Subject: Tender, surveillance aircraft for fire watch

Dear design office,

Our regional fire and civil protection service is tendering for a fixed-wing surveillance drone with two propellers, in the 1,600 mm span class. Crews will use it to find and follow forest fires from tracks and clearings. It must take off and land vertically, with no launcher, net or runway, and stand ready unattended in a 10 m/s wind.

We patrol at about 75 km/h and need 45 minutes in the air. Take-off mass is to be 3.5 kg, complete. A steadied zoom, wide-angle and thermal camera set must look all round, and from the horizon to straight down. Video and control must reach 10 km.

Packed, the aircraft goes into our vehicle case, 950 x 700 x 550 mm inside. One person must make it ready and change its battery without tools, and no loose airframe parts may be left over to lose. Our chargers deliver 25.2 V. A switch on the aircraft must cut both propellers without relying on the flight electronics.

It works from -10 to 40 °C in dust and smoke; we do not fly in rain. Our depot must be able to replace damaged wings, fins and other outer surfaces with hand tools.

We expect to place about 100 aircraft a year across the framework. Price counts alongside performance: we want a sound mid-priced aircraft, not the cheapest and not a showpiece.

We understand that you have the usual workshop for light aircraft and equipment: electronics assembly, sheet-metal work, machining, plastics printing and forming, woodworking and painting. You also have suppliers for castings, mouldings, composites, springs, rubber and extrusions.

Kind regards,
Procurement, Regional Fire and Civil Protection

**Design reasoning**

## What hovering, gusts and landing demand

A first mass sum gives structure 1.69 kg, battery 1.15, propeller drives 0.44, cameras and what turns with them 0.37, electronics and servos 0.36: 4.0 kg. That is over the target, so I size everything for 4.0 kg, or 39 N.

- **Hover:** 19.6 N per propeller.
- **Pull-up or gust:** 3 g, with 30 m/s as top speed.
- **Landing:** 1 m/s stopped in 10 mm is about 5 g.
- **Patrol:** 21 m/s. With 0.26 m² of wing, the lift coefficient is 39 / (270 Pa x 0.26) = 0.56.

## Three choices that set the layout

| Question | Chosen | Alternatives, and why they lose |
|---|---|---|
| Vertical flight | The aircraft stands on its tail; the same two propellers lift and pull | Four lift motors: about 4 x 90 g plus 100 g of booms, idle on patrol. Tilting motors: two powered joints, each holding 31 N at full thrust, and legs |
| Packing | Outer wings fold under, just outside the motor pods | Plug-off wings: loose parts. A fold inside the pods: the motor leads must cross it |
| Wing structure | Printed nylon skins with ribs, on carbon tubes | Moulded laminate: about 0.5 kg lighter, but ten handed surfaces each need a pair of moulds, and ribs, lugs and sockets bonded in |

The fins reach 234 mm above and below the centre. With the wing tips they form the feet, so there is no undercarriage. A 10 m/s wind on the broad side gives 0.35 m² x 61 Pa x 1.2 = 26 N at about 0.18 m, or 4.6 N m. The weight resists with 39 N x 0.22 m = 8.6 N m.

A canard carries the nose, which leaves the wing's trailing edge free as a foot. The elevons end 2 mm short of the ground.

## Propellers that must lift as well as pull

Each propeller is 341 mm across. Ideal hover power is 183 W; at 65% efficiency it is 282 W at the shaft, or 0.37 N m at 7,200 rpm. The motor is rated at 0.45 N m and peaks at 0.6. At 9,000 rpm thrust and torque rise by 1.56, to 0.58 N m. That leaves about half the weight again for control, a little less on a nearly empty battery.

Hover draws about 16 A per motor. The motor's limit is 35 A and the controller's 50 A. No gearing is needed, and the motor's own bearings carry the propeller.

Each motor sits on an aluminium cup that turns in behind three teeth in the pod. The teeth take the thrust; two radial screws only stop it turning back. The blades fold forward for the case.

## A fold that carries lift

The pod ends at x = 398 mm and half the case is 475 mm. The fold is at 409, so the 391 mm outer wing stops short of the centre when folded.

At 3 g the outer wing lifts about 23.5 N at 179 mm: 4.2 N m. The hinge pins lie on the underside, so lift pulls the hinges and presses the aluminium end ribs together. Over a 15 mm lever that is 280 N, or 140 N for each of the two wing hinges.

Downward load falls on a sprung 6 mm latch bolt. At 1 g down, 1.4 N m / 13.9 mm = 100 N. Its 7 degree wedge takes up play, and its bevel lets the wing latch by itself. The spring presses with 8 N at home and 10.5 N drawn.

Inside the fold the bending goes into a 14 x 12 mm carbon tube. At the root, with no help from the canards at 3 g, 49 N x 0.31 m = 15.2 N m; over 124 mm³ that is 123 MPa, low for such a tube, which commonly bears 500 or more.

## Elevons without outside rods

One elevon side is 508 mm long and reaches 62 mm behind its hinge. At 30 m/s, with a hinge coefficient of 0.3, it needs 0.32 N m. The servo gives 0.35 N m continuously and 1.0 at stall. The coefficient is a guess, so the continuous margin isn't shown; the hinge moment must be measured. The servo sits in a drawer in the tail, on the hinge line. A stainless shaft with crossed blades slides in two slotted forks, so it parts when the wing is drawn off. A third hinge passes the torque across the fold.

## Cameras under the nose

Three cameras share a 97 mm ball. Reaching 120 degrees/s in 0.05 s takes about 0.01 N m in tilt and 0.02 in pan. Each direct motor gives 0.03, and 0.085 at peak. A 5 g landing is the worst load on the two pan bearings, which are 10 x 19 mm and stand 6 mm apart: 18 N x 80 mm / 6 mm = 240 N, against a static rating of about 600 N. A slip ring makes pan endless; tilt runs from 20 degrees up to 110 down. Sliding the zoom block and a steel weight balances the ball.

## Materials and processes for 100 aircraft

| Pieces | Material | Process, and what it asks |
|---|---|---|
| Fuselage shells | PC-ABS, 1.5 mm sheet | Vacuum forming: leaning sides, a seam along each side |
| Wings, elevons, canards, fins, hatches, keel, tray | PA12 | Powder printing: walls mostly about 1 mm, ways out for powder |
| Front and middle frames, bulkhead, shelf | Plywood | Laser |
| Spars, hinge rods, blades | Carbon | Bought |
| Hinge leaves | Aluminium 6061 | Sawn from one profile, notched, drilled |
| End ribs, fin plates, gimbal plate | Aluminium 6061 | Laser |
| Motor mounts, gimbal housings and hubs, spinners | Aluminium 6061; hubs 7075 | Turning |
| Heat sinks, blade yokes | Aluminium 6061 | Milling |
| Latch bolts, drive shafts | Stainless 303 | Turning, milling; shaft blades ground |

The inner wings slide on the main spar and are held at the root. Cooling from 20 to -10 °C shortens the 285 mm beyond the root screw by about 0.9 mm; the spar has 2.5 mm of free room.

Motors, controllers, servos, cameras, radio, autopilot and battery are bought.

## Power and wiring

Six cells in series give 25.2 V full. At 12 Ah the pack holds 266 Wh. A latching button on the back works the main switch on the power board, without the autopilot. Each inner wing is wired on the bench and plugs in inside the fuselage. Nothing electrical crosses the fold. Two dipole antennas serve the two attitudes: one is upright in hover, the other on patrol.

## Building and repairing it

Frames, keel, tail and root ribs are bonded into the belly, then the back closes it. The main and fin spars go through, wings slide on, and the camera unit rises into its hollow. The canards on their spar, the fins and the electronics follow.

Two thumb screws free each hatch; two straps and a plug free the battery. A cord, 150 mm between its knots, ties the main hatch to its frame and lets it be laid beside its opening; it is tied before the hatch is first closed. One screw holds each canard and each inner wing, and four hold each fin with its plate.

## Check against the tender

The model that follows does not yet have the tie-down, the yielding feet or the guard against a failed main switch called for below. These and the buyer's answers on mass, the view aft and fuselage repair hold up its release.

| Target | Verdict |
|---|---|
| Span 1,600 mm | Met |
| Case 950 x 700 x 550 mm | Met: about 825 x 594 x 468, wings and blades folded |
| 3.5 kg | Missed: about 4.0 kg, to be weighed |
| Vertical take-off and landing | Thrust suffices; flight, and landing on the thin edges, to be tested. No part yet gives the 10 mm of stopping travel, so a hard track may load it far beyond 5 g: yielding feet have to be designed |
| Standing in 10 m/s | Missed by its weight alone: on level ground in a steady wind it does not tip, 8.6 against 4.6 N m, but 26 N of wind on 39 N of weight needs a friction coefficient of 0.67, so on smooth ground it may slide; gusts and slopes add to both. It needs a strap to a peg trodden into the ground or, where none goes in, to a weight, clear of the button on the back and flagged so that it is unhooked before that button is switched on; where it grips the aircraft and how much it must hold have to be worked out and tested, and it adds a step before take-off |
| 75 km/h | To be tested |
| 45 minutes | To be tested: at a lift-to-drag ratio of 7 and 60% drive efficiency, patrol takes 195 W, and the electronics about 30; the 202 Wh left after 15% reserve and two minutes of hover last 54 minutes |
| Camera view | Partly missed: the travel suffices, but the lower fin blocks a strip aft, and the propellers cross the view obliquely aft. Will the buyer accept turning the aircraft to see there? Steadiness is to be tested; looking ahead, pan and tilt can't level the picture as the aircraft rolls, so the video must be corrected |
| 10 km link | To be tested |
| 25.2 V charging | Met |
| Independent cut-off | Met as wired: the button opens the main switch ahead of both controllers; a transistor there that fails closed has still to be guarded against |
| Ready and battery changed without tools, no loose parts | Met without tools, and nothing is loose once packed; the main hatch comes right off while the battery is changed, so a cord ties it to the fuselage |
| -10 to 40 °C, dust and smoke | Spar room suffices; heat and dust to be tested. A cold pack gives less than 266 Wh: whether 45 minutes remain at -10 °C must be worked out from the cells' data |
| Depot repair | Met for canards and fins, and for wings by changing the complete wing; missed for the bonded fuselage. May a damaged fuselage come back to our works? |
| Mid price | Not costed; to be priced before we offer |
| 100 a year | Processes suit it; no moulds for the wings. Printer hours for two aircraft a week are still to be added up |

These weak spots stay open:

- **Mass.** Printed skins cost about 0.5 kg. Laminate is the way back, at the price of its moulds, but only just: 4.0 - 0.5 = 3.5 kg, both estimates, to be weighed. Does the buyer want that, or accept 4.0 kg?
- **Balance.** The centre of mass is estimated 30 mm ahead of the neutral point, about a sixth of the chord. The canard therefore stalls first, near 18.5 m/s. That is only 2.3 m/s below patrol speed, and a turn banked 38 degrees uses it up; mass further aft or a larger canard has to be worked out.
- **Hover trim.** The mass lies about 5 mm below the thrust line, so the elevons must hold 0.2 N m; what that leaves them for control is to be calculated.
- **Wing repair.** The latch tongue is bonded with the wing spread and bolted, which removes tolerance. A new wing panel needs that bond made again. Spare wings are therefore supplied as an inner and outer panel already hinged and bonded to suit each other, with elevons, motor and controller fitted, which the depot changes at the root screw and the plugs.
- **Controller cooling.** Only the outer half of each heat sink lies behind its propeller, and in hover the stream narrows and may reach only the outer 10 mm. Its temperature is to be tested; if too high, the sink must move outward.
- **Rain.** Pods are vented and the camera gaps are open labyrinths.

design.py (build123d, millimetres) builds the pieces and their assembly, and ends with product, the parts list, where each made piece names the folder of its shop programs. Its other words: bodies: what moves as one, the first standing still; joins: how the copies of a body hold; joints: a tree, each at 0 in the pose drawn; stops: copies that meet at the end of a range; loops: pins that close a linkage; springs: their two ends; cables: drawn only; order: each copy with the way it comes from, and how far; show: about six seconds of the product at work; yearly: how many are made in a year; spec: the ratings, loads, sizes and flows of such a product; drives: what moves each axis; tools: tool points with their payload; balances: it walks, flies, swims or balances; tolerances: datums, sizes and fits that matter, by piece. Part 1 of 4:

FILE: design.py
"""Tail-sitting camera aircraft with two propellers, canards, folding outer wings and a pan-and-tilt ball.

The airframe's origin is the middle of the trailing edge, at the height of the elevon axis. The nose points to -y; +x is the aircraft's left.
"""
import functools
import math

from build123d import *


SHEET, SHELL = 1.5, 1.0  # the fuselage's sheet, and its least wall as formed
BOND, OUTER_BOND = 0.15, 0.45  # glue line on the shells' tool side, and on their free side
LINING = SHELL + BOND
SKIN, LIGHT_SKIN, ROOT_WALL = 1.0, 0.9, 1.2  # wall of the wings and of all ribs; of elevons, canards and fins; of the faces at which pieces meet
FULLNESS, DRAFT = 0.66, 2  # of the fuselage's section, where 0.55 is an ellipse; its lean at the seam
FUSELAGE = [  # y, half width, belly, back
    (-594, 4, -5.5, 2), (-592.5, 12, -11, 6.5), (-588, 23, -18, 14), (-578, 35, -26, 24), (-558, 48, -36, 36), (-518, 61, -48, 50), (-466, 70, -56, 59),
    (-390, 77, -60, 65), (-304, 80, -60, 66), (-228, 80, -59, 63), (-153, 75, -54, 55), (-90, 64, -43, 42), (-10, 41, -20, 21)]
TAIL_Y = -14  # blunt end of the body
DECK_TOP, DECK_BOTTOM = 19, -16  # of the flat tail that holds the servos
NOSE_HATCH, MAIN_HATCH = (-490, -340, 53, 52, 61), (-321, -108, 46, 61, 42)  # from y, to y, half width, heights of the two screw seats
HATCH_CORNER, LAND, LEDGE, LEDGE_T = 10, 13, 5, 1.6  # a hatch's frame: its width at the ends and at the sides, and its thickness
HATCH_CORD = (2, 56, -244)  # ties the main hatch to its frame: diameter, height, and y at which it turns back
CORD_EYES = ((30, -312.5), (14, -300))  # x and front face of the cord's lugs, on that frame and on the hatch
FRONT_FRAME_Y, MIDDLE_FRAME_Y, BULKHEAD_Y, FRAME_T = -331.5, -245, -117.6, 3  # front faces of the frames; the last lies on the main spar
KEEL_X, KEEL_TOP, KEEL_T, FRAME_SILL = 30.5, -42, 2, -48  # rails under battery and board, and the middle frame where they cross it
HALVINGS = (-50, -36)  # heights at which the rails are halved into the middle frame and the bulkhead
OVAL_Y, OVAL_SIZE = -533, (40, 44.5)  # the oval panel under the nose, and its half axes
MAST_Y, MAST_X, MAST_T = -508, (-14.5, 16), 1.2  # webs on that panel, for the pitot tube and the antennas
FIN_SLOT, RIM = (20, -98), 6.5  # width and front of the shells' slot for the fins' root; depth of the flanges at tail and wing roots
JOINER_W, JOINER_PAD, JOINER_LUG = 14, (-414, 42, 13), 74  # strips that back the shells' seam; y and half axes of their pad at the canard; x of their lugs
GAP, WIDE_GAP = 0.3, 0.6  # seams; the wider one where two long pieces must fit
BOSS = 8  # round an M3 insert
FIT = 0.2  # play of bonded spigots and spars
END_ROOM = 2.5  # beyond the free end of a carbon spar or rod, toward which the PA12 shrinks in the cold

# ---- Wing
ROOT_X, FLARE_X, FOLD_X, TIP_X = 101, 140, 409, 632  # root joint, end of the root blend, fold, start of the fixed tip
FOLD_CHORD, SWEEP = 164, 8
FOLD_TOP, TOP_TAPER = 12, 0.011  # height of the upper surface at the fold, and its fall per mm of span
CREST, BELLY = 0.32, 0.13  # shares of the chord at which the upper surface peaks and the flat underside begins
EDGE, EDGE_Z = 1.2, -2  # thickness and height of the reflexed trailing edge
ELEVON_Y, ELEVON_R = -64, 7  # hinge line; the nose radius is also the depth of the flat underside
ELEVON_X = (116, 624)
COVE_R, COVE_Y = 7.6, -69.5  # hollow for the elevon's nose, and its lips
LUGS, LUG_W, LUG_R, ROD_D = ((145, 270, 385), (435, 605)), 6, 3.5, 3  # hidden hinges of the inner and outer elevon, and their rod
RODS, ROD_SCREW = ((140, 407), (411, 618)), 11  # ends of the rods, which are set from the fold; a set screw this far from the fold holds each
RIBS = ((150, 252, 320, 362), (480, 555, TIP_X, 705))  # of the inner and outer wing
SPAR_Y, SPAR_BOSS = -107.5, 14  # and the length of its seat in a root rib
MAIN_SPAR, OUTER_SPAR = (14, 2, 393), (10, 1, TIP_X + 1)  # carbon tubes: diameter, z, x of the outer end; the wings slide on them and grow freely with heat
WING_PEG, CANARD_PEG = (108, -86, 2.7), (83, -432, 0.5)  # one screw from above into a peg holds each inner wing and canard
PEG_D, PEG_FLAT, PEG_SCREW, PEG_END = 8, 3, 7.3, 5  # diameter; heights of its flat and of the screw's head; length beyond the screw
POWDER_WAYS = ((200, 296, 341), (458, 518, 580))  # slots in the cove of each wing, by which its bays are emptied; then taped over
ELEVON_WAYS = ((172, 243, 297, 358), (465, 520, 575))  # the same in each elevon's nose
STRINGER_Z, STRINGER_T = (8, 6.6), 1.2  # under the crest of the inner and outer wing
TIP_WAY, TIP_VENT = (-52, -30, -2.2, 4.5), (768, -60)  # a lance's way into the tip from the elevon's gap, and a hole on top to blow through; taped over
ASLANT = 27  # an outer wing fits the printer only aslant, and is drawn so
ROOT_PORT = (-158, 3, 56, 12)  # cable way and spigot at the wing's root: y, z, length, height
SINK_X, SINK_Y, SINK = 202, -140.5, (70, 37, 3.5)  # the ribbed panels
SINK_HOLES, SINK_GROOVES, SINK_PITCH, SINK_GROOVE = (62, 26), 15, 3.6, (2.4, 2)
CONTROLLER = (50, 25, 14)  # speed controller on each panel
PHASE_SOCKET, PHASE_SOCKET_Z = (8.2, 20.6, 4), 9.2  # its MR60 socket for the motor, and the height at which the plug clears the panel's inserts
FLARE = [(124, -205, -140, 15.6, -174, -7.5), (111, -209, -144, 17, -172, -8.8), (ROOT_X, -214, -148, 19, -170, -10.8)]  # x, nose y, crest y and z, belly y and z
FAIRING = [FLARE[-1], (91, -223, -153, 22.5, -169, -14.5), (82, -238, -160, 27, -168, -19.5), (74, -255, -166, 32, -168, -25.5), (64, -268, -170, 39, -168, -34),
           (50, -274, -170, 45, -168, -42), (32, -275, -170, 47, -168, -45), (12, -275, -170, 47, -168, -45)]
TIP = [(735, 118, 0.84), (750, 115, 0.79), (764, 110, 0.73), (777, 101, 0.64), (787, 89, 0.53), (794, 73, 0.4), (798, 55, 0.28), (800, 34, 0.17)]  # x, chord, share of the thickness

# ---- Canards and fins
CANARD = [(96, -452, 7.5, -4), (271, -433, 6, -3.5)]  # x, nose y, top, underside
CANARD_ROOT = [CANARD[0], (88, -453.5, 8.3, -4.7), (81, -456, 10.3, -6.6), (75, -460, 14, -10), (69, -466, 20, -16), (60, -472, 27, -23), (48, -474, 30, -26)]
CANARD_TAIL, CANARD_EDGE_Z, CANARD_NOSE_Z = -364, -3, 1
FIN = [(52, -85, 7.5), (234, -62, 4)]  # height, nose y, half thickness
FIN_STUB = (30, -92, 8)
CANARD_SPAR, CANARD_SPAR_D = (-404, 0.5, 200), 6  # y, z and half length
FIN_SPAR, FIN_SPAR_D, FIN_RIB = (-53, 120), 10, 175  # y and half length of the tube that takes the landing; height of the outer rib
CANARD_FLOAT, CANARD_COLLARS = 1.7, (8, 8, 13)  # room for the cold at each end of the spar, which is shut in between the canards; lengths of its seats in their ribs
CANARD_SLEEVE = (8.3, 72)  # a canard's pilot in the shells: diameter, x of its inner end
FIN_PORT = (-70, 0, 16, 7.5)  # spigot at a fin's root
FIN_PLATE_Y, FIN_PLATE, FIN_PAD = -36, (70, 24, 2.5), 8.2  # the plate that holds a fin: length, width, thickness; and its seat
FIN_PLATE_AT, FIN_SCREWS = 68, [(43, -5.5), (43, 5.5), (60, 0), (94, 0)]  # height of its middle; its M4 screws, two in the stub and two in the fin
HEIGHT = FIN[-1][0]  # of the wing above the lower fin's tip

# ---- Wing fold
HINGE_YS, HINGE_L, LEAF_W, LEAF_T = (-127.5, -87.5, -36.5), 26, 14, 2  # two hinges on the wing, the third on the elevon
KNUCKLE_R, PIN_D, NOTCH, EYE_L, KNUCKLE_GAP = 2.2, 2.5, 2.9, 13, 0.15
PIN_BORES = (PIN_D - 0.02, PIN_D + 0.02)  # a spring pin, 2.8 across when free, sits in the fork and drags in the eye: no play, and a folded wing stays folded
LEAF_HOLES = [(8, -7.5), (8, 7.5)]
END_RIB_T, END_WALL = 1.5, 4
SILL_T, GUSSET = 2, (30, 2)  # over the hinge pockets, and the length and thickness of the web behind each hinge
END_RIB = [(-148, -4), (-76, -4), (-76, 7.8), (-100, 10.2), (-130, 10.2), (-148, 7.4)]  # y, z
BOLT_X, BOLT_Z, BOLT_D, BOLT_L = 402, 5, 5.97, 22  # the lock: a sprung latch bolt in a bronze bush
BOLT_TAPER, BOLT_NOSE = 7, 4  # angle and length of its nose, a self-locking wedge that draws the end ribs together
BOLT_BEVEL, BOLT_TIP = 40, -2.2  # angle and start of the face by which the closing tongue pushes it back
BOLT_IN, BOLT_SPARE, BOLT_TRAVEL, KNOB_AT = 3, 0.8, 4.5, 18.5  # its depth in the eye, and how much deeper it can follow wear
LOCK_BUSH, BOLT_ROOM = (8, 6, 12), 6.4  # diameter, bore, length; the bore behind it
SPRING_D, SPRING_WIRE, SPRING_COILS, SPRING_L, SPRING_FREE = 5.6, 0.6, 16, 22, 36  # 8 N at home, 10.5 N drawn
TONGUE_Y, TONGUE_T, TONGUE_L, TONGUE_R, TONGUE_EYE, TONGUE_SHANK = -89.5, 4, 35, 4.6, 6.2, (-4.2, 3.4)
TONGUE_KEY, TONGUE_KEYS = 3, [(TONGUE_L - x, sum(TONGUE_SHANK) / 2) for x in (5, 13)]  # holes for the adhesive, which cures with the wing spread and the bolt home
BOLT_Y = TONGUE_Y + BOLT_IN
KNOB_Y, SPRING_Y = BOLT_Y - KNOB_AT, BOLT_Y - BOLT_L - SPRING_L

# ---- Elevon drive
SERVO_X = 62  # underside of the servo's ears
SERVO_L, SERVO_W, SERVO_UP, SERVO_DOWN, SERVO_AXIS = 35.5, 15, 8, 20, 8.5  # 15 mm mini servo
SERVO_HOLES = [(SERVO_AXIS - SERVO_L / 2 + s * 21, 0) for s in (1, -1)]
SPLINE_D, SPLINE_ROOT, SPLINE_TEETH, SPLINE_Z = 5.9, 5.3, 25, (10, 14)  # standard 25-tooth servo spline
SERVO_GEAR = (11, 7, 2.5)  # the output's gear, shut in the case: diameter, top, width; its teeth are left out
FORK_SLOT, SHAFT_D, SHAFT_FLOAT, SHAFT_PLAY = (3, 7), 8, 1.5, 0.01  # an Oldham coupling: the shaft's crossed, ground blades slide in a fork at each end, in PTFE grease
SHAFT_LEAD, BLADE_BAND, SLOT_BAND = 0.5, 0.004, 0.005  # chamfer round the tip of each blade; plus or minus on a ground flank, and on a broached one
SERVO_FORK, SOCKET_L, SOCKET_DRILL = (10, 10.5, 25.2), 3.2, 3.5  # diameter, and its ends from the servo's ears; depths of its spline and its hole
FORK_SCREW_Z, FORK_SCREW_ROOM = 15.5, 4.8  # seat of the screw into the spline, and the hole for its head
ELEVON_FORK, FORK_LEAD = (10, 6, 16), 1  # flat bar, bonded in the elevon's nose; the chamfers of its slot
SHAFT_X = SERVO_X + SERVO_FORK[2] - FORK_SLOT[1] + SHAFT_FLOAT
SHAFT_L = ELEVON_X[0] + FORK_SLOT[1] - SHAFT_FLOAT - SHAFT_X
BAY_X, BAY_H, TAIL_SCREWS, TAIL_COVER_T = (39, 88), 22.4, (34, 94), 1.6  # opening in the tail for a servo mount

# ---- Pods and propellers
POD_X, POD_Z, POD_BLEND = 369, 1, 4
POD = [(25.2, -217), (26.6, -213), (28, -204), (28.7, -190), (27.3, -176), (21.5, -162), (12.5, -150), (3, -141)]  # radius, y
MOTOR_Y, MOTOR_D, MOTOR_H, MOTOR_HOLES, MOTOR_SHAFT = -193, 46.4, 29, 25, 6  # 4014 outrunner: its base, bell, height to the propeller's seat, M3 cross, M6 shaft
MOUNT_D, MOUNT_BORE, MOUNT_L, MOUNT_WEB = 48, 40, 8, 2.5
MOUNT_VENTS, GROMMET_HOLE = (13.8, 12), (15, 8)  # three for air and one for the leads: radius of their place, diameter
BAYONET, BAYONET_TURN = (90, 210, 330), 60  # the mount's lugs turn in behind three teeth of the pod, which take the thrust all round
TOOTH_ARC, TOOTH_R, TOOTH_L, NOTCH_R, NOTCH_W = 40, 21.8, 3, 21.5, 6
MOUNT_SCREWS, MOUNT_SCREW_Z, MOUNT_SCREW_R = (72, 108), -4.5, 28.2  # two radial screws on the upper side keep it from turning back
POD_ROOM = [(0, -218), (24.2, -218), (24.2, -216), (24.9, -214), (26.5, -206), (27.2, -197), (MOUNT_D / 2 + 0.6, MOTOR_Y - 1), (MOUNT_D / 2 + 0.1, MOTOR_Y), (MOUNT_D / 2 + 0.1, MOTOR_Y + MOUNT_L + FIT),
            (22.8, MOTOR_Y + MOUNT_L + FIT), (22.8, -183.5), (27, -182), (25.8, -175), (23.5, -169), (20.3, -163), (11.8, -151.5), (0, -143)]
POD_VENTS = [(-209.5, 38, 9), *((y, 28, 5) for y in (-177.5, -170.5, -163.5))]  # on top: y, width, length; the bell draws air in behind and throws it out in front
PROP_ANGLE = 2.3
PROP_PITCH = 200
BLADE = [(27, 7.6, 7), (36, 11, 5), (46, 16.5, 4.2), (58, 23, 3.6), (76, 26, 3), (100, 24, 2.5), (125, 19.5, 2), (148, 14.5, 1.5), (162, 11, 1.2), (170.5, 8, 1)]  # radius, chord, thickness
HUB_D, HUB_T, HUB_W, PIVOT_R = 28, 10, 16, 21  # the blade yoke: disc, thickness, width of its forks, radius of the blade bolts
BLADE_ROOT, ROOT_T, HUB_SCREWS = 8, 9, 12  # standard folding-blade root, 8 wide on a 3 mm bolt, and its thickness; two M3 at 12
FORK_W, FORK_R, WASHER = 9.2, PIVOT_R - ROOT_T / 2, (7, 3.2, 0.5)  # room for the root, a nylon and a wave washer; the floor, on which the root's heel stops
BLADE_WAVE = (*WASHER[:2], 0.12, FORK_W - BLADE_ROOT - WASHER[2])  # that wave washer's sheet and working height (1.1 when free): 15 N, which holds a folded blade
BLADE_FOLD, BLADE_SHANK = 90, 12.5  # the blades fold forward, clear of the wing; plain length of their bolts
FORK_RELIEF, HUB_BLEND, HUB_PILOT = (0.9, 3), 3.2, MOTOR_SHAFT + 0.05  # relief: holes this far inside the fork's corners, and their diameter
SPINNER = [(HUB_D / 2, 0), (10.6, 9), (4, 17.4), (0, 19)]  # ends and middle of its flank, and its tip
SPINNER_RECESS, SPINNER_THREAD, SPINNER_DRILL = (20, 3.5), 12, 14.5

# ---- Gimbal
BALL_Y, BALL_Z, BALL_R, BALL_WALL = -429, -90, 48.5, 1.5
PAN, TILT = 6, 4
BALL_SIDE, BALL_FACE, BALL_BACK = 36, -37, 24  # flats for the cheeks and for the windows, and the seam of the rear cap
WINDOWS = {"Zoom": (0, -15.5, 35), "Wide": (-14.2, 16.5, 23), "Thermal": (14.2, 16.5, 21)}  # x, z, diameter
WINDOW_Y, WINDOW_T = -34.5, 1.5
WELL_R, WELL_HOLE = 56, 40  # hollow in the belly, and the way through it
TILT_X, PAN_Z = 28, 54.5  # faces on which the hubs stand, from the ball's middle
STATOR_D, STATOR_BORE, STATOR_Z, WINDING, ROTOR_BORE, ROTOR_Z = 32, 20.4, (4.4, 8.4), 2, 12, (3.9, 8.9)  # frameless motor 32 x 4, from the hub's face
BEARING_BORE, BEARING_D, BEARING_W = 10, 19, 5  # 6800
ENCODER_GAP = 8  # between the pan motor's magnets and the encoder's ring, which keeps it out of their field
ENCODER_RISE = ROTOR_Z[1] - ROTOR_Z[0] + ENCODER_GAP
READER_T, SENSOR_R = 1.6, 10.3  # the encoder's board, and the radius of its sensor's face
WAVE = (12.6, 10, 0.2, 0.8)  # washer that preloads the bearings with 15 N: diameter, bore, sheet, working height (1.2 when free)
BEARING_Z = 10.4  # tilt bearing; the two pan bearings stand further out, beyond the encoder
PAN_BEARINGS = (BEARING_Z + ENCODER_RISE, BEARING_Z + ENCODER_RISE + BEARING_W + 1)
PAN_END = PAN_BEARINGS[1] + BEARING_W
CLIP_Z, CLIP_GROOVE = PAN_END + WAVE[3], (9.6, 1.1)  # DIN 471 10 x 1
GROOVE_Z = CLIP_Z + 1 - CLIP_GROOVE[1]
HUB_FLANGE, HUB_BORE, HUB_HOLES_R, PAN_HUB_L = (30, 1.8), 7, 12.2, 38  # a driver passes the rotor to reach the screws
HOUSING_D, HOUSING_Z, HOUSING_FLOOR, HOUSING_STEP, LEAD_HOLE = 35, 2.4, 11.2, 30, (13.4, 3.2)  # lead hole: radius of its place, diameter
CHEEK_D, CHEEK_Z, CHEEK_SCREWS, CHEEK_SCREW_R, CHEEK_HOLE = 53, (13.9, 15.4), 12, 23.3, (21.5, 6.2)  # flange of the tilt housing
COVER_T, COVER_H = 1.8, 3.9
LEAD_BUSH, CHEEK_BUSH = (3, 2.2, 4), (6, 5, 1.5)  # nylon linings of those holes: diameter, bore, length
PAN_TOP, PAN_BOSS_D, PAN_SCREW_R = 28.2, 23, 15.2  # the pan housing: its face on the plate, its pilot and its screws
PAN_THREAD = 3.7  # depth of its tapped holes
PLATE, DAMPERS, DAMPER_H = (72, 44, 1.5), (60, 34), 8  # gimbal plate and the pattern of its dampers
SLIP_RING, RING_EAR, RING_PLAY = (12.4, 38.5, 53.5), (4, 9.4), 0.6  # diameter, from, to; width and reach of the ear that keeps its floating body from turning
CARRIER_T, CARRIER_W, CARRIER_EARS = 1.5, 47, (27.5, 16.5)  # bent camera carrier
CARRIER_Y, CARRIER_BACK = (-24, BALL_BACK - CARRIER_T), (68, 40.2, 6)  # its back gives the cameras' heat to the cap: width, radius, lower edge
ZOOM_SCREWS, ZOOM_SLIDE, CAMERA_SCREWS = [(-9, 12), (9, 12)], 2, [(20.5, -19), (20.5, -13)]  # the zoom block slides back to balance the ball
TRIM, TRIM_AT, TRIM_PITCH, TRIM_SLIDE = (24, 10, 4), (3, 27), 16, 6  # a weight that slides up and down on the carrier's back
BALANCE = (31.7, 21, 4, 8)  # a ring round the tilt encoder weighs against the motor in the other cheek: diameter, bore, thickness, gap for the sensor
CAP_WALL, CAP_BORE, CAP_FLOOR, CAP_SCREW_R, CAP_SCREW_ANGLES, CAP_SCREW_Y, CAP_SCREW_ROOM = 1, 69, 20, 37.4, (56, 124, 270), 27, 4.4  # the aluminium cap is heat sink and counterweight

# ---- Supply and avionics
BATTERY, PAD, MAT_T = (76, 136, 57), (64, 34, 6), 2  # 6S4P pack of 18650 cells, and the foam behind and under it
BATTERY_Y, PAD_Z = BULKHEAD_Y - PAD[2] - BATTERY[1] / 2, 5
TRAY_Z, TRAY_T, TRAY_X, TRAY_YS = -18, 3, 28, (-220, -138)  # the pack rides high, to bring the centre of mass toward the thrust line
TRAY_WALL, STRAPS, STRAP_W = (60, 2.4, 22), (-240, -165), 16  # the stop in front of the pack: width, thickness, height
BATTERY_Z, BATTERY_FRONT = TRAY_Z + TRAY_T + MAT_T, BATTERY_Y - BATTERY[1] / 2
BOARD, BOARD_Y, BOARD_Z = (76, 80, 1.6), -267, -40  # power board
BOARD_HOLES = [(x, y) for y in (-35, -1, 35) for x in (-33, 33)]  # the first four carry the shelf
BATTERY_PADS, MOTOR_PADS = (0, 23, 12), (26, 21, 7.2)  # pairs of soldered leads: x, y, pitch
OUTLETS, OUTLET_Y, SWITCH_SOCKET = {"radio": -21, "autopilot": -7, "servos": 7, "gimbal": 21}, -35, (-24, 35.5)  # keyed sockets of the rails, and of the button
BATTERY_PLUG, BATTERY_PLUG_AT = (40, 10, 21), (0, -286, 24)  # XT90 pair, in a clip just under the main hatch
MOTOR_PLUG, MOTOR_PLUG_AT = (28, 8.2, 15.5), (50, -200, -38)  # XT60 pair, in a clip by each wing's root
CLIP_L, CLIP_WALL, CLIP_BARB = 14, 1.4, 0.5
STANDOFF_L, SHELF_T, SHELF_L = 30, 2, 43
SHELF_Z = BOARD_Z + BOARD[2] + STANDOFF_L
AUTOPILOT, AUTOPILOT_Y, GEL_T = (54, 38, 16), -285, 3
NOSE_TRAY_Y, NOSE_TRAY_Z, NOSE_TRAY_T, NOSE_TRAY_SCREW = -375, -22, 1.5, 41
MODULE, MODULE_X, MODULE_HOLES, COOLER = (36, 36, 13), 19.5, 30.5, (30, 30, 12)  # radio and gimbal controller, on the usual 30.5 square; the radio's fan and heat sink
RECEIVER, RECEIVER_Y, RECEIVER_Z = (38, 38, 10), -450, 53  # satellite receiver and compass
ANTENNA, ANTENNA_Z = (60, 10, 1), (-21, -12)  # two dipoles: one stands upright in hover, the other in cruise
PITOT_Z, PITOT_Y, PITOT_D, PITOT_SEAT = -3, (FUSELAGE[0][0], -492), 3, 8  # flush port in the nose's tip; its tube is bonded in a boss of the oval panel, and ends near the nose hatch
STATIC_AT, STATIC_FACING, STATIC_L = (-63.1, -495, -12), (-0.97, -0.14, -0.19), 10  # flush static port in the right flank
AIRSPEED, AIRSPEED_Y, NOZZLE = (18, 10, 8), -464, (7, 5)  # differential sensor; pitch and length of its nozzles
AIRSPEED_AT = (-NOZZLE[0] / 2, AIRSPEED_Y, PITOT_Z - AIRSPEED[2] / 2)
CRADLE_PEG = (36.8, 3)  # two pegs set the gimbal's cradle in the belly: distance from the pan axis, diameter
THUMB_Z, RETAINER = 3, (6, 3, 0.5)  # seat of a hatch's thumb screw above its insert; the washer by which it lifts the hatch
RANGER_X, RANGER_SCREWS, RANGER_FLANGE = 19, 24, (20, 30, 1.5)
BUTTON_AT, BUTTON_FACING, BUTTON_D = (-26, -90, 39.8), (-0.19, 0.24, 0.95), 12
BUTTON_RING, BUTTON_NUT = (-0.35, 0.85), -1.45  # faces of its rubber ring, and of its nut, from the back's surface

# ---- Standard screws and inserts, by thread
CLEARANCE = {2: 2.4, 2.5: 2.9, 3: 3.4, 4: 4.5}
SUNK_HEAD = {2: 4.48, 2.5: 5.6, 3: 6.72}  # ISO 10642
CAP_HEAD = {2: 3.8, 2.5: 4.5, 3: 5.5}  # ISO 4762
INSERT_L = {2: 3, 2.5: 4, 3: 4, 4: 6}
SET_SCREW_L = 5  # ISO 4026 M2


# ---- Outer bodies. With a wall, each gives the room inside it.
def outline(x, *spans):
    """A closed section across the span at x, from the control points (y, z) of its curves; gaps between them are straight."""
    edges = []
    for span, following in zip(spans, (*spans[1:], spans[0])):
        edges.append(Edge.make_bezier(*[(x, y, z) for y, z in span]))
        if math.dist(span[-1], following[0]) > 1e-6:
            edges.append(Edge.make_line((x, *span[-1]), (x, *following[0])))
    return Wire(edges)


def leading_edge(nose, z, crest, top, belly, bottom):
    """The two curves of an aerofoil's nose: from the belly to the nose, and on to the crest."""
    return ([(belly, bottom), (nose + 0.3 * (belly - nose), bottom), (nose, z + 0.6 * (bottom - z)), (nose, z)],
            [(nose, z), (nose, z + 0.55 * (top - z)), (nose + 0.35 * (crest - nose), top), (crest, top)])


def run_out(y0, z0, y1, z1, share):
    """The curve from an aerofoil's thickest place toward its tail, as far as that share of it."""
    points, kept = [(y0, z0), (y0 + 0.35 * (y1 - y0), z0), (y0 + 0.7 * (y1 - y0), z1 + 0.35 * (z0 - z1)), (y1, z1)], []
    while points:
        kept.append(points[0])
        points = [tuple(u + share * (v - u) for u, v in zip(a, b)) for a, b in zip(points, points[1:])]
    return kept


def aerofoil(x, nose, crest, top, belly, bottom, tail, wall=0, nose_z=0, share=1):
    """tail: its y, and the heights of its upper and lower edge."""
    top, bottom = top - wall, bottom + wall
    return outline(x, *leading_edge(nose + 1.7 * wall, nose_z, crest, top, belly, bottom),
                   run_out(crest, top, tail[0], tail[1] - wall, share), run_out(belly, bottom, tail[0], tail[2] + wall, share)[::-1])


def wing_row(x, chord=None):
    chord = chord or FOLD_CHORD + (FOLD_X - x) * math.tan(math.radians(SWEEP))
    return x, -chord, -chord * (1 - CREST), FOLD_TOP + (FOLD_X - x) * TOP_TAPER, -chord * (1 - BELLY), -ELEVON_R


def wing_tail(hinge, upper, lower, edge, wall):
    """The part behind the hinge line: straight above, flat and then reflexed below. A room ends short of the thin edge."""
    end, reflex = -7 * wall, hinge / 3
    above = edge + EDGE / 2 + (upper - edge - EDGE / 2) * end / hinge
    below = edge - EDGE / 2 + (lower - edge + EDGE / 2) * 1.25 * end / reflex
    return ([(hinge, upper - wall), (end, above - wall)],
            [(end, below + wall), ((reflex + end) / 2, lower + wall + 0.15 * (below - lower)), (0.8 * reflex, lower + wall), (reflex, lower + wall)])


def wing_section(x, nose, crest, top, belly, bottom, wall=0, thin=1):
    top, bottom, upper, lower, edge, nose_z = (1 + (z - 1) * thin for z in (top, bottom, ELEVON_R, -ELEVON_R, EDGE_Z, 0))
    hinge = max(ELEVON_Y, nose / 2)
    run, fall = hinge - crest, (upper - edge - EDGE / 2) / hinge
    above, below = wing_tail(hinge, upper, lower, edge, wall)
    top, bottom = top - wall, bottom + wall
    back = [(crest, top), (crest + 0.25 * run, top), (hinge - 0.3 * run, upper - wall - 0.3 * run * fall), above[0]]
    flat = [below[-1], (0.65 * belly, lower + wall), (0.8 * belly, bottom), (belly, bottom)]
    return outline(x, *leading_edge(nose + 1.7 * wall, nose_z, crest, top, belly, bottom), back, above, below, flat)


def lofted(wires, ruled=False):
    return Solid.make_loft(list(wires), ruled)


def slopes(rows):
    """How fast each of a row's sizes changes with its first one."""
    return [[(v - u) / (b[0] - a[0]) for u, v in zip(a, b)] for a, b in zip([rows[0], *rows], [*rows[1:], rows[-1]])]


@functools.cache
def fuselage(wall=0):
    wires = []
    for (y, half, belly, back), rates in zip(FUSELAGE, slopes(FUSELAGE)):
        lean = math.atan((rates[1] + rates[3]) / 2)
        y, inset = y + wall * math.sin(lean), wall * math.cos(lean)
        halves = []
        for side, high in ((1, back - inset), (-1, belly + inset)):
            wide = side * (half - inset)
            shoulder = wide - FULLNESS * high * math.tan(math.radians(DRAFT))
            corners = [(wide, 0), (shoulder, FULLNESS * high), (FULLNESS * wide, high), (-FULLNESS * wide, high), (-shoulder, FULLNESS * high), (-wide, 0)]
            halves.append(Edge.make_bspline([(x, y, z) for x, z in corners], [0, 0, 0, 0, 0.5, 0.5, 1, 1, 1, 1], 3))
        wires.append(Wire(halves))
    return lofted(wires)


@functools.cache
def wing_fairing(wall=0):
    """The blend from the fuselage to the left wing's root; at the rear it is the flat tail."""
    wires = []
    for (x, nose, crest, top, belly, bottom), rates in zip(FAIRING, slopes([FLARE[-2], *FAIRING])[1:]):
        nose, top, bottom = (v + way * wall * math.hypot(1, rates[k]) for v, way, k in ((nose, 1, 1), (top, -1, 3), (bottom, 1, 5)))
        wires.append(aerofoil(x, nose, crest, top, belly, bottom, (TAIL_Y + 2, DECK_TOP - wall, DECK_BOTTOM + wall)))
    return lofted(wires)


def canard_section(x, nose, top, bottom, wall=0):
    chord = CANARD_TAIL - nose
    tail = (CANARD_TAIL, CANARD_EDGE_Z + EDGE / 2, CANARD_EDGE_Z - EDGE / 2)
    return aerofoil(x, nose, nose + 0.36 * chord, top, nose + 0.25 * chord, bottom, tail, wall, CANARD_NOSE_Z, 0.8 if wall else 1)


def canard(wall=0):
    return lofted((canard_section(*row, wall) for row in CANARD), True)


@functools.cache
def canard_fairing(wall=0):
    return lofted(canard_section(*row, wall * (1 + 0.2 * k)) for k, row in enumerate(CANARD_ROOT[:6] if wall else CANARD_ROOT))


def fin(rows, wall=0):
    """A fin lies along x; its plate is on the +z side."""
    return lofted((aerofoil(s, nose, 0.68 * nose, half, 0.68 * nose, -half, (0, EDGE / 2, -EDGE / 2), wall, 0, 0.8 if wall else 1) for s, nose, half in rows), True)


def fin_stubs(wall=0):
    return fin([(-FIN[0][0], *FIN[0][1:]), (-FIN_STUB[0], *FIN_STUB[1:]), FIN_STUB, FIN[0]], wall).rotate(Axis.Y, 90)


def straight_wing(x0, x1, wall):
    return lofted((wing_section(*wing_row(x), wall) for x in (x0, x1)), True)


@functools.cache
def inner_wing(wall=0):
    return straight_wing(FLARE_X, FOLD_X, wall).fuse(lofted(wing_section(*row, wall) for row in (wing_row(FLARE_X), *FLARE)))


@functools.cache
def outer_wing(wall=0):
    tip = [wing_section(*wing_row(x, chord), wall, thin) for x, chord, thin in (TIP[:4] if wall else TIP)]
    return lofted([wing_section(*wing_row(FOLD_X), wall), wing_section(*wing_row(TIP_X), wall), tip[0]], True).fuse(lofted(tip))


def elevon(x0, x1, wall=0):
    above, below = wing_tail(ELEVON_Y, ELEVON_R, -ELEVON_R, EDGE_Z, wall)
    r = ELEVON_R - wall
    corners = [(x0, ELEVON_Y - y, z) for y, z in ((0, -r), (r, -r), (r, 0), (r, r), (0, r))]
    nose = [Edge.make_bezier(*quarter, weights=[1, math.sqrt(0.5), 1]) for quarter in (corners[:3], corners[2:])]  # a half circle
    rest = [above, [above[-1], below[0]], below, [below[-1], (ELEVON_Y, -r)]]
    return Solid.extrude(Face(Wire([*nose, *(Edge.make_bezier(*[(x0, y, z) for y, z in span]) for span in rest)])), (x1 - x0, 0, 0))


def pod(room=False):
    with BuildPart() as body:
        with BuildSketch():
            if room:
                Polygon(*POD_ROOM, align=None)
            else:
                with BuildLine():
                    Spline(*POD)
                    Polyline(POD[-1], (0, POD[-1][1]), (0, POD[0][1]), POD[0])
                make_face()
        revolve(axis=Axis.Y)
    return body.part.rotate(Axis.Y, -65).moved(Location((POD_X, 0, POD_Z)))


def blade():
    """Along x from the motor's axis z; its leading edge is toward -y and the front."""
    wires = []
    for r, chord, thick in BLADE:
        pitch = min(math.degrees(math.atan(PROP_PITCH / (2 * math.pi * r))), 2.2 * (r - BLADE[0][0]))
        section = aerofoil(r, -0.46 * chord, -0.1 * chord, 0.6 * thick, -0.1 * chord, -0.4 * thick, (0.54 * chord, 0.12 * thick, -0.12 * thick))
        wires.append(section.rotate(Axis.X, -pitch).moved(Location((0, 0, HUB_T / 2 - 0.1 * thick))))
    return lofted(wires)


# ---- Features that the pieces share. Each works on the part that is being built.
CUT, KEEP = Mode.SUBTRACT, Mode.INTERSECT
UP, DOWN, LEFT, RIGHT, AFT, AHEAD = (0, 0, 1), (0, 0, -1), (1, 0, 0), (-1, 0, 0), (0, 1, 0), (0, -1, 0)
ANY = (-900, 900)
ON_FLOOR = (Align.CENTER, Align.CENTER, Align.MIN)
HANGING = (Align.CENTER, Align.CENTER, Align.MAX)


def seat(point, facing):
    """A place on a face that looks that way: screws, inserts and holes go in against it."""
    return Plane(point, z_dir=facing).location


def raised(seats, by):
    return [place * Pos(0, 0, by) for place in seats]


def around(middle, size):
    return middle - size / 2, middle + size / 2


def grid(width, length):
    return [(x, y) for x in around(0, width) for y in around(0, length)]


def circle_of(radius, count, first=0):
    return [(radius * math.cos(a), radius * math.sin(a)) for a in (math.radians(first + 360 * k / count) for k in range(count))]


def block(x, y, z, mode=Mode.ADD):
    """A box between two values on each axis."""
    with Locations(tuple(sum(pair) / 2 for pair in (x, y, z))):
        Box(*(abs(b - a) for a, b in (x, y, z)), mode=mode)


def pins(seats, d, depth, mode=Mode.ADD):
    """Round bosses or flat-bottomed holes, from each seat inward."""
    with Locations(*seats):
        Cylinder(d / 2, depth, align=HANGING, mode=mode)


def insert_holes(seats, thread):
    pins(seats, thread + 1, INSERT_L[thread] + 1, CUT)


def sunk_holes(seats, thread, depth):
    with Locations(*seats):
        CounterSinkHole(CLEARANCE[thread] / 2, SUNK_HEAD[thread] / 2, depth, 90)


def set_screw_holes(seats):
    insert_holes(seats, 2)
    pins(seats, CLEARANCE[2], SET_SCREW_L + 1, CUT)


def spar_bore(place, d, depth):
    with Locations(place):
        CounterSinkHole((d + FIT) / 2, (d + FIT) / 2 + 0.5, depth, 90)


def port(x, size, grow, length, mode):
    """A slot-shaped opening or spigot along x; size is its y, z, length and height."""
    with BuildSketch(Plane.YZ.offset(x)) as slot:
        with Locations(size[:2]):
            SlotOverall(size[2] + grow, size[3] + grow)
    extrude(slot.sketch, amount=length, mode=mode)


def spigot(x, size):
    """The hollow spigot on a root rib, with the way through it."""
    port(x, size, 0, -3, Mode.ADD)
    port(x - 4, size, -2 * SKIN, 7, CUT)


def peg_seat(place, height):
    return seat((place[0], place[1], place[2] + height), UP)


def peg(place, length, play=0):
    """A peg along x with a flat on top; with play, it is the socket for one."""
    with BuildPart() as stub:
        pins([seat((place[0] + PEG_END + 2 * play, *place[1:]), LEFT)], PEG_D + play, length)
        block(ANY, ANY, (place[2] + PEG_FLAT, 99), CUT)
        if not play:
            chamfer(stub.faces().sort_by(Axis.X)[-1].edges(), 0.6)
            insert_holes([peg_seat(place, PEG_FLAT)], 3)
    return stub.part


def peg_boss(place):
    """Leaves standing in a room what surrounds a peg and its screw."""
    pins([seat((place[0] + PEG_END + 1.6, *place[1:]), LEFT)], PEG_D + 2.6, 25, CUT)
    pins([peg_seat(place, 2 * PEG_SCREW)], 9, 2 * PEG_SCREW, CUT)


def peg_socket(place):
    add(peg(place, 20, FIT), mode=CUT)
    sunk_holes([peg_seat(place, PEG_SCREW)], 3, PEG_SCREW - PEG_FLAT + 0.5)


def powder_ways(xs, y, size, depth):
    """Slots along the span in a wall at y, size long and high."""
    with BuildSketch(Plane.XZ.offset(-y)) as slots:
        with Locations(*[(x, 0) for x in xs]):
            SlotOverall(*size)
    extrude(slots.sketch, amount=depth, both=True, mode=CUT)


def plug_clip(size):
    """Two barbed arms on a foot, for a pair of plugs that lies along x on z = 0."""
    half, high = size[1] / 2 + FIT / 2, size[2] + FIT / 2
    with BuildPart() as clip:
        with BuildSketch(Plane.YZ):
            Polygon((0, -2), (half + CLIP_WALL, -2), (half + CLIP_WALL, high + 2), (half + 0.4, high + 2), (half - FIT / 2 - CLIP_BARB, high + 0.4), (half - FIT / 2 - CLIP_BARB, high), (half, high), (half, 0), (0, 0), align=None)
        extrude(amount=CLIP_L / 2, both=True)
        mirror(about=Plane.XZ)
    return clip.part


def turned(profile, mode=Mode.ADD):
    """Revolves corners (radius, z) about z."""
    with BuildSketch(Plane.XZ) as half:
        Polygon(*profile, align=None)
    revolve(half.sketch, Axis.Z, mode=mode)


def mirrored(part, plane=Plane.YZ):
    with BuildPart() as other:
        add(part.mirror(plane))
    return other.part


# ---- Seats of the airframe's screws
def hatch_seats(hatch):
    return [seat((0, y, z), UP) for y, z in zip((hatch[0] + LAND / 2, hatch[1] - LAND / 2), hatch[3:])]


def hinge_seats(way, ys):
    """Where a left leaf's screws enter the wing or elevon; way is 1 outside the fold, -1 inside."""
    return [seat((FOLD_X + way * x, at + y, LEAF_T - ELEVON_R), DOWN) for at in ys for x, y in LEAF_HOLES]


def rod_seat(way):
    return seat((FOLD_X + way * ROD_SCREW, ELEVON_Y, ROD_D / 2 + SET_SCREW_L), UP)


PLATE_Z = BALL_Z + PAN_Z + PAN_TOP
TRAY_SEATS = [seat((x, y, TRAY_Z), UP) for y in TRAY_YS for x in around(0, 2 * TRAY_X)]
BOARD_SEATS = [seat((x, BOARD_Y + y, BOARD_Z), UP) for x, y in BOARD_HOLES]
TAIL_SEATS = [seat((s * x, TAIL_Y, 0), AFT) for s in (1, -1) for x in TAIL_SCREWS]
RANGER_SEATS = [seat((RANGER_X, TAIL_Y, z), AFT) for z in around(0, RANGER_SCREWS)]
NOSE_TRAY_SEATS = [seat((s * NOSE_TRAY_SCREW, NOSE_TRAY_Y, NOSE_TRAY_Z), UP) for s in (1, -1)]
DAMPER_SEATS = [seat((x, BALL_Y + y, PLATE_Z - DAMPER_H), UP) for x, y in grid(*DAMPERS)]
SINK_SEATS = [seat((SINK_X + x, SINK_Y + y, -ELEVON_R), DOWN) for x, y in grid(*SINK_HOLES)]
FIN_SEATS = [seat((s, FIN_PLATE_Y + y, FIN_PAD), UP) for s, y in FIN_SCREWS]
FINS = [Rot(0, 90, 0), Rot(0, -90, 0)]  # lower, upper
STUB_SEATS = [side * place for side in FINS for place in FIN_SEATS[:2]]
MOUNT_SEATS = [seat((MOUNT_SCREW_R * c, MOUNT_SCREW_R * s, MOUNT_SCREW_Z), (c, s, 0)) for c, s in (circle_of(1, 1, a)[0] for a in MOUNT_SCREWS)]
PITOT, BUTTON = seat((0, PITOT_Y[0], PITOT_Z), AHEAD), seat(BUTTON_AT, BUTTON_FACING)
STATIC = seat(STATIC_AT, STATIC_FACING)
CRADLE_PEGS = [seat((0, y, -60), DOWN) for y in around(BALL_Y, 2 * CRADLE_PEG[0])]
MOTOR_PLUGS = [Pos(s * MOTOR_PLUG_AT[0], *MOTOR_PLUG_AT[1:]) * Rot(0, 0, 90) for s in (1, -1)]
MOTORS = [Plane((s * POD_X, MOTOR_Y, POD_Z), LEFT, AHEAD).location for s in (1, -1)]


# ---- Fuselage
@functools.cache
def hull(wall=0):
    with BuildPart() as body:
        add(fuselage(wall))
        add([wing_fairing(wall), wing_fairing(wall).mirror(Plane.YZ)])
        with Locations((0, BALL_Y, BALL_Z)):
            Sphere(WELL_R + wall, rotation=(0, 0, 50), mode=CUT)
    return body.part


def hatch_plan(hatch, sides=0.0, ends=None):
    """A hatch's outline from above, grown at its sides and ends."""
    with BuildSketch() as plan:
        with Locations((0, (hatch[0] + hatch[1]) / 2)):
            RectangleRounded(2 * (hatch[2] + sides), hatch[1] - hatch[0] + 2 * (ends or sides), HATCH_CORNER + sides)
    return plan.sketch


def oval_plan(grow=0.0):
    with BuildSketch() as plan:
        with Locations((0, OVAL_Y)):
            Ellipse(OVAL_SIZE[0] + grow, OVAL_SIZE[1] + grow)
    return plan.sketch


def slot_plan(grow=0.0):
    with BuildSketch() as plan:
        with Locations((0, FIN_SLOT[1] / 2 + 10)):
            SlotOverall(20 - FIN_SLOT[1] + 2 * grow, FIN_SLOT[0] + 2 * grow, rotation=90)
    return plan.sketch


def half_shell(way):
    """The fuselage's skin above (1) or below (-1) the seam, open at the tail and at the wings' roots."""
    add(hull())
    block(around(0, 2 * ROOT_X - BOND), (-600, TAIL_Y), (way * BOND / 2, way * 99), KEEP)  # a bonded seam along each side
    add(hull(SHELL), mode=CUT)
    extrude(slot_plan(), amount=99 * way, mode=CUT)
    pins([seat((ROOT_X, *CANARD_SPAR[:2]), LEFT)], CANARD_SLEEVE[0] + FIT, 2 * ROOT_X, CUT)
    pins([seat((ROOT_X, *CANARD_PEG[1:]), LEFT)], PEG_D + FIT, 2 * ROOT_X, CUT)


def make_belly_shell():
    with BuildPart() as shell:
        half_shell(-1)
        extrude(oval_plan(), amount=-99, mode=CUT)
        pins([Pos(0, BALL_Y, 0)], WELL_HOLE, 99, CUT)
        pins([PITOT, STATIC * Pos(0, 0, 2)], PITOT_D + 0.1, 8, CUT)
        pins(CRADLE_PEGS, CRADLE_PEG[1] + FIT, 20, CUT)
    return shell.part


def make_back_shell():
    with BuildPart() as shell:
        half_shell(1)
        for hatch in (NOSE_HATCH, MAIN_HATCH):
            extrude(hatch_plan(hatch), amount=99, mode=CUT)
        pins(raised([BUTTON], 3), BUTTON_D + FIT, 9, CUT)
    return shell.part


@functools.cache
def make_left_joiner():
    """A strip behind the seam, from the nose to the root rib, on which both shells lap. Its peg sets it in the shells, and its lugs set the frames."""
    pad_y, *pad = JOINER_PAD
    with BuildPart() as room:
        add(hull(LINING + SKIN))
        pins([seat((JOINER_LUG - 4.5, *CANARD_PEG[1:]), RIGHT)], PEG_D + 5, 10, CUT)
        for y in (FRONT_FRAME_Y, MIDDLE_FRAME_Y):
            for side in around(y + FRAME_T / 2, FRAME_T + FIT + 1.5):
                block((JOINER_LUG, ROOT_X), around(side, 1.5), ANY, CUT)
    with BuildPart() as strip:
        block((2 * PITOT_D, ROOT_X - RIM - GAP), (-600, -218), around(0, JOINER_W))
        with BuildSketch(Plane.YZ.offset(ROOT_X / 2)), Locations((pad_y, CANARD_SPAR[1])):
            Ellipse(*pad)
        extrude(amount=ROOT_X / 2)
        add(hull(LINING), mode=KEEP)
        add(room.part, mode=CUT)
        add(peg(CANARD_PEG, CANARD_PEG[0] + PEG_END - JOINER_LUG + 3))
        pins([seat((ROOT_X, *CANARD_SPAR[:2]), LEFT)], CANARD_SLEEVE[0] + FIT, ROOT_X, CUT)
    return strip.part


def frame_outline(y, joiners=True):
    """The largest flat outline that fits the shells over a frame's thickness, drawn with the aircraft's z as its y."""
    def inside(wall):
        cuts = [Plane.XZ.offset(-at).to_local_coords(section(hull(wall), Plane.XZ.offset(-at), mode=Mode.PRIVATE)) for at in (y, y + FRAME_T)]
        return min(cuts, key=lambda cut: cut.area).face()

    whole, narrow = inside(LINING), inside(LINING + SKIN + BOND) if joiners else None
    with BuildSketch() as flat:
        add(whole)
        if joiners:
            Rectangle(2 * ROOT_X, JOINER_W + 2 * FIT, mode=CUT)
            add(narrow)
    return flat.sketch


def rail_notches(z, align):
    with Locations((KEEL_X, z), (-KEEL_X, z)):
        Rectangle(KEEL_T + FIT, 20, align=(Align.CENTER, align), mode=CUT)


def make_front_frame():
    outline_ = frame_outline(FRONT_FRAME_Y)
    with BuildPart() as frame:
        with BuildSketch():
            add(outline_)
            with Locations((0, 3)):
                RectangleRounded(138, 106, 46, mode=CUT)
        extrude(amount=FRAME_T, dir=UP)
    return frame.part


def make_middle_frame():
    outline_ = frame_outline(MIDDLE_FRAME_Y)
    with BuildPart() as frame:
        with BuildSketch():
            add(outline_)
            with Locations((0, FRAME_SILL)):
                RectangleRounded(130, 150, 42, align=(Align.CENTER, Align.MIN), mode=CUT)
            with Locations((0, 24)):
                Rectangle(200, 60, align=(Align.CENTER, Align.MIN), mode=CUT)
            rail_notches(HALVINGS[0], Align.MIN)
        extrude(amount=FRAME_T, dir=UP)
    return frame.part


def make_bulkhead():
    """The battery stands on it in hover and on landing, straight over the main spar; its ends space the root ribs."""
    outline_ = frame_outline(BULKHEAD_Y, joiners=False)
    with BuildPart() as frame:
        with BuildSketch():
            add(outline_)
            Rectangle(2 * (ROOT_X - SPAR_BOSS - BOND), 120, mode=KEEP)
            with Locations((0, 33)):
                Rectangle(200, 60, align=(Align.CENTER, Align.MIN), mode=CUT)
            with GridLocations(100, 32, 2, 2):  # ways for cables and air
                Circle(11, mode=CUT)
            with GridLocations(148, 0, 2, 1):
                Circle(7, mode=CUT)
            rail_notches(HALVINGS[1], Align.MAX)
        extrude(amount=FRAME_T, dir=UP)
    return frame.part


def make_keel():
    """Two rails on a sole that is bonded in the belly; they carry the battery's tray, the power board and the motors' plugs."""
    ends, (plug_x, plug_y, plug_z) = (BOARD_Y + BOARD_HOLES[0][1], BULKHEAD_Y + FRAME_T + 2.5), MOTOR_PLUG_AT
    with BuildPart() as keel:
        block((-KEEL_X, KEEL_X), ends, (-70, KEEL_TOP))
        add(fuselage(LINING + SKIN), mode=CUT)
        for y in ((ends[0] + 10, MIDDLE_FRAME_Y - 8), (TRAY_YS[0] + 8, TRAY_YS[1] - 8)):
            block(around(0, 2 * KEEL_X - 22), y, ANY, CUT)
        for s in (1, -1):
            block(around(s * KEEL_X, KEEL_T), ends, (-70, KEEL_TOP))
            block(around(s * KEEL_X, KEEL_T), (TRAY_YS[1], ends[1]), (-70, HALVINGS[1] + 6))
            block((s * KEEL_X, s * (plug_x + 4)), around(plug_y - CLIP_L / 2, KEEL_T), (-70, plug_z - 1))
        with Locations(*[place * Pos(-CLIP_L / 2, 0, 0) for place in MOTOR_PLUGS]):
            add(plug_clip(MOTOR_PLUG))
        block((-KEEL_X, KEEL_X), around(ends[0], KEEL_T), (-70, KEEL_TOP))
        pins(BOARD_SEATS, BOSS, 30)
        with Locations(*TRAY_SEATS):
            Cone(BOSS / 2 + 2, BOSS / 2, 45, align=HANGING)
        add(fuselage(LINING), mode=KEEP)
        block(ANY, around(MIDDLE_FRAME_Y + FRAME_T / 2, FRAME_T + FIT), (-99, HALVINGS[0] + 0.1), CUT)
        block(ANY, around(BULKHEAD_Y + FRAME_T / 2, FRAME_T + FIT), (HALVINGS[1] - 0.1, 0), CUT)
        block(around(0, 2 * KEEL_X - KEEL_T), (BULKHEAD_Y - FIT / 2, 0), ANY, CUT)
        insert_holes(TRAY_SEATS + BOARD_SEATS, 3)
    return keel.part

def make_gimbal_cradle():
    """A ring on the belly's hollow that carries the gimbal's dampers, with arms for the nose tray and a post for the airspeed sensor."""
    (x, y), top = grid(*DAMPERS)[-1], PLATE_Z - DAMPER_H - 14
    at_x, at_y, at_z = AIRSPEED_AT
    with BuildPart() as pegs:
        pins(CRADLE_PEGS, CRADLE_PEG[1], 20)
        add(hull(), mode=KEEP)
        add(hull(LINING + SKIN), mode=CUT)
    with BuildPart() as cradle:
        with BuildSketch(Plane.XY.offset(top)):  # the sole that is bonded
            with Locations((0, BALL_Y)):
                Circle(math.hypot(x, y) + LEDGE)
                Circle(math.hypot(x, y) - KEEL_T / 4, mode=CUT)
        extrude(amount=40, dir=DOWN)
        add(hull(LINING + SKIN), mode=CUT)
        with BuildSketch(Plane.XY.offset(top)):
            with BuildLine():
                CenterArc((0, BALL_Y), math.hypot(x, y), 0, 360)
                Polyline((x, BALL_Y + y), (NOSE_TRAY_SCREW, NOSE_TRAY_Y))
                Polyline((-x, BALL_Y + y), (-NOSE_TRAY_SCREW, NOSE_TRAY_Y))
            trace(line_width=KEEL_T)
        extrude(amount=40, dir=DOWN)
        pins(DAMPER_SEATS + NOSE_TRAY_SEATS, BOSS, 40)
        block(around(at_x, 12), around(at_y + 0.5, KEEL_T), (top - 6, at_z))
        block(around(at_x, AIRSPEED[0] - 4), around(at_y, AIRSPEED[1] - 2), (at_z - 1.5, at_z))
        add(hull(LINING), mode=KEEP)
        add(pegs.part)
        insert_holes(DAMPER_SEATS + NOSE_TRAY_SEATS, 3)
    return cradle.part


@functools.cache
def make_left_root_rib():
    """Closes the fuselage at the wing's root, and takes the spar."""
    spar, end = seat((ROOT_X, SPAR_Y, MAIN_SPAR[1]), LEFT), TAIL_Y - RIM - BOND
    with BuildPart() as pocket:
        add(wing_fairing(LINING + SKIN))
        block((0, ROOT_X - ROOT_WALL), ANY, ANY, KEEP)
    with BuildPart() as rib_:
        add(wing_fairing(LINING))
        block((ROOT_X - RIM, ROOT_X + 1), (-300, end), ANY, KEEP)
        add(pocket.part, mode=CUT)
        pins([spar], MAIN_SPAR[0] + 4, SPAR_BOSS)
        spar_bore(spar, MAIN_SPAR[0], SPAR_BOSS + 1)
        pins([seat((ROOT_X, *WING_PEG[1:]), LEFT)], PEG_D + 4, RIM)
        add(peg(WING_PEG, WING_PEG[0] + PEG_END - ROOT_X + 1))
        port(ROOT_X + 1, ROOT_PORT, FIT, -4, CUT)
        port(ROOT_X + 1, (-47, -7, 23, 6), 0, -3, CUT)  # outlet of the cooling air
        pins([seat((ROOT_X, ELEVON_Y, 0), LEFT)], SHAFT_D + 2, 3, CUT)
    return rib_.part


def fin_pad(x0, x1):
    """The flat seat of a fin plate, between two heights."""
    with BuildPart() as pad:
        with BuildSketch():
            with Locations((FIN_PLATE_AT, FIN_PLATE_Y)):
                SlotOverall(*FIN_PLATE[:2])
        extrude(amount=FIN_PAD)
        block((x0, x1), ANY, ANY, KEEP)
    return pad.part


def make_tail_frame():
    """Closes the tail, holds the servos' drawers, and carries the roots of both fins."""
    height = FIN[0][0]
    with BuildPart() as pocket:
        add(hull(LINING + SKIN))
        block(around(0, 2 * (ROOT_X - ROOT_WALL)), (TAIL_Y - 2 * RIM, TAIL_Y - ROOT_WALL), ANY, KEEP)
    with BuildPart() as wall:
        add(hull(LINING))
        block(ANY, (TAIL_Y - RIM, TAIL_Y), ANY, KEEP)
        add(pocket.part, mode=CUT)
        pins(TAIL_SEATS, BOSS, RIM)
        pins(RANGER_SEATS, 6.5, RIM)
    with BuildPart() as room:
        add(fin_stubs(SKIN))
        block(ANY, (-200, TAIL_Y - 3), around(0, 2 * (height - ROOT_WALL)), KEEP)
        pins([seat((0, FIN_SPAR[0], height), UP)], FIN_SPAR_D + 2.6, 2 * height, CUT)  # sleeve of the fins' spar
        pins(STUB_SEATS, BOSS + 1, 2 * FIN_PAD, CUT)
    with BuildPart() as frame:
        extrude(slot_plan(-BOND), amount=height, both=True)
        block(ANY, (-200, TAIL_Y), ANY, KEEP)
        add(fuselage(), mode=KEEP)
        add(fuselage(SHELL + ROOT_WALL), mode=CUT)
        add([fin_stubs(), wall.part, *(place * fin_pad(0, height) for place in FINS)])
        add(room.part, mode=CUT)
        insert_holes(TAIL_SEATS, 3)
        insert_holes(STUB_SEATS, 4)
        insert_holes(RANGER_SEATS, 2)
        spar_bore(seat((0, FIN_SPAR[0], height), UP), FIN_SPAR_D, 2 * height + 1)
        with BuildSketch(Plane.XY.offset(height), Plane.XY.offset(-height)):
            with Locations((0, FIN_PORT[0])):
                SlotOverall(FIN_PORT[2] + FIT, FIN_PORT[3] + FIT, rotation=90)
        extrude(amount=4, both=True, mode=CUT)
        pins([seat((FIN_PAD, FIN_PLATE_Y, 0), LEFT)], 16, 2 * FIN_PAD, CUT)  # lets the powder out, as do the holes in both ends
        for s in (1, -1):
            pins([seat((0, FIN_PLATE_Y, s * height), (0, 0, s))], 6, 2, CUT)
            block((s * BAY_X[0], s * BAY_X[1]), (TAIL_Y - 3, TAIL_Y + 1), around(0, BAY_H), CUT)
        block(around(RANGER_X, 16 + FIT), (TAIL_Y - 3, TAIL_Y + 1), around(0, 16 + FIT), CUT)
    return frame.part


def make_nose_panel():
    """Flush in the belly, on a lip that is bonded inside it; two webs carry the antennas and the pitot tube."""
    socket_ = seat((0, MAST_Y, PITOT_Z), AFT)
    with BuildPart() as lip:
        extrude(oval_plan(LEDGE - 1), amount=-99)
        add(fuselage(LINING), mode=KEEP)
    with BuildPart() as room:
        add(fuselage(LINING + SKIN))
        block(MAST_X, (MAST_Y - MAST_T, MAST_Y), (-99, PITOT_Z + 6), CUT)
        pins([socket_], PITOT_D + 2.4, PITOT_SEAT, CUT)
        block((MAST_X[0], MAST_X[0] + MAST_T), (MAST_Y - 52, MAST_Y), (-99, ANTENNA_Z[0] + ANTENNA[1] / 2), CUT)
    with BuildPart() as panel:
        extrude(oval_plan(-GAP), amount=-99)
        add(fuselage(), mode=KEEP)
        add(lip.part)
        add(room.part, mode=CUT)
        pins([socket_], PITOT_D + FIT, PITOT_SEAT, CUT)
    return panel.part


def cord_lug(x, y):
    """Leaves standing in a room a lug for the main hatch's cord, with the hole through it."""
    d, z, _ = HATCH_CORD
    block(around(x, 4 * d), (y, y + 2.5), (z - 2 * d, 99), CUT)
    pins([seat((x, y - 1, z), AHEAD)], d + WIDE_GAP, 4.5)


def hatch_frame(hatch):
    """The ledge that a hatch lies on, bonded under the back."""
    with BuildPart() as room:
        add(hull(LINING + LEDGE_T))
        pins(raised(hatch_seats(hatch), 14), LAND - 1, 20, CUT)
        if hatch is MAIN_HATCH:
            cord_lug(*CORD_EYES[0])
    with BuildPart() as frame:
        extrude(hatch_plan(hatch, LEDGE), amount=99)
        extrude(hatch_plan(hatch, -LEDGE, -LAND), amount=99, mode=CUT)
        add(hull(LINING), mode=KEEP)
        add(room.part, mode=CUT)
        pins(raised(hatch_seats(hatch), 14), 9 + WIDE_GAP + FIT, 14, CUT)
        insert_holes(hatch_seats(hatch), 3)
    return frame.part


def hatch_cover(hatch):
    """A flush lid with a captive thumb screw at each end."""
    with BuildPart() as room:
        add(hull(SHELL))
        pins(raised(hatch_seats(hatch), 14), 9, 14, CUT)
        if hatch is NOSE_HATCH:
            for x in (-12, 12):  # ribs for the satellite receiver
                block(around(x, 2), around(RECEIVER_Y, RECEIVER[1] - 4), (RECEIVER_Z, 99), CUT)
        else:
            cord_lug(*CORD_EYES[1])
    with BuildPart() as cover:
        extrude(hatch_plan(hatch, -WIDE_GAP), amount=99)
        add(hull(), mode=KEEP)
        add(room.part, mode=CUT)
        with Locations(*raised(hatch_seats(hatch), 14)):
            CounterBoreHole(CLEARANCE[3] / 2, 3.2, 14 - THUMB_Z, 15)
        pins(raised(hatch_seats(hatch), RETAINER[2] + GAP), RETAINER[0] + 2 * GAP, 1, CUT)
    return cover.part


def make_nose_hatch_frame():
    return hatch_frame(NOSE_HATCH)


def make_main_hatch_frame():
    return hatch_frame(MAIN_HATCH)


def make_nose_hatch():
    return hatch_cover(NOSE_HATCH)


def make_main_hatch():
    return hatch_cover(MAIN_HATCH)


def make_hatch_cord():
    """Tied before the hatch is closed, and drawn as it then lies under it; its knots are drawn as beads."""
    (d, z, turn), ((x0, y0), (x1, y1)) = HATCH_CORD, CORD_EYES
    with BuildPart() as cord:
        with BuildLine() as run:
            Line((x0, y0 - d, z), (x0, turn, z))
            ThreePointArc((x0, turn, z), ((x0 + x1) / 2, turn + (x0 - x1) / 2, z), (x1, turn, z))
            Line((x1, turn, z), (x1, y1 - d, z))
        with BuildSketch(Plane((x0, y0 - d, z), z_dir=AFT)):
            Circle(d / 2)
        sweep(path=run.wires()[0])
        pins([seat((x, y, z), AFT) for x, y in CORD_EYES], 2.5 * d, 2 * d)
    return cord.part


# ---- Wings, elevons, canards and fins
def rib(x, *openings):
    """Leaves a rib standing in a room; each opening is a slot: y from, y to, z, height."""
    with BuildSketch(Plane.YZ.offset(x)) as web:
        Rectangle(1000, 60)
        for y0, y1, z, high in openings:
            with Locations(((y0 + y1) / 2, z)):
                SlotOverall(y1 - y0, high, mode=CUT)
    extrude(web.sketch, amount=SKIN, mode=CUT)


def stringer(x0, x1, z):
    """Leaves a web standing under the upper skin, along the crest."""
    with BuildSketch(Plane.XY.offset(z)) as plan:
        with BuildLine():
            Line(*((x, wing_row(x)[2]) for x in (x0, x1)))
        trace(line_width=STRINGER_T)
    extrude(plan.sketch, amount=15, dir=UP, mode=CUT)
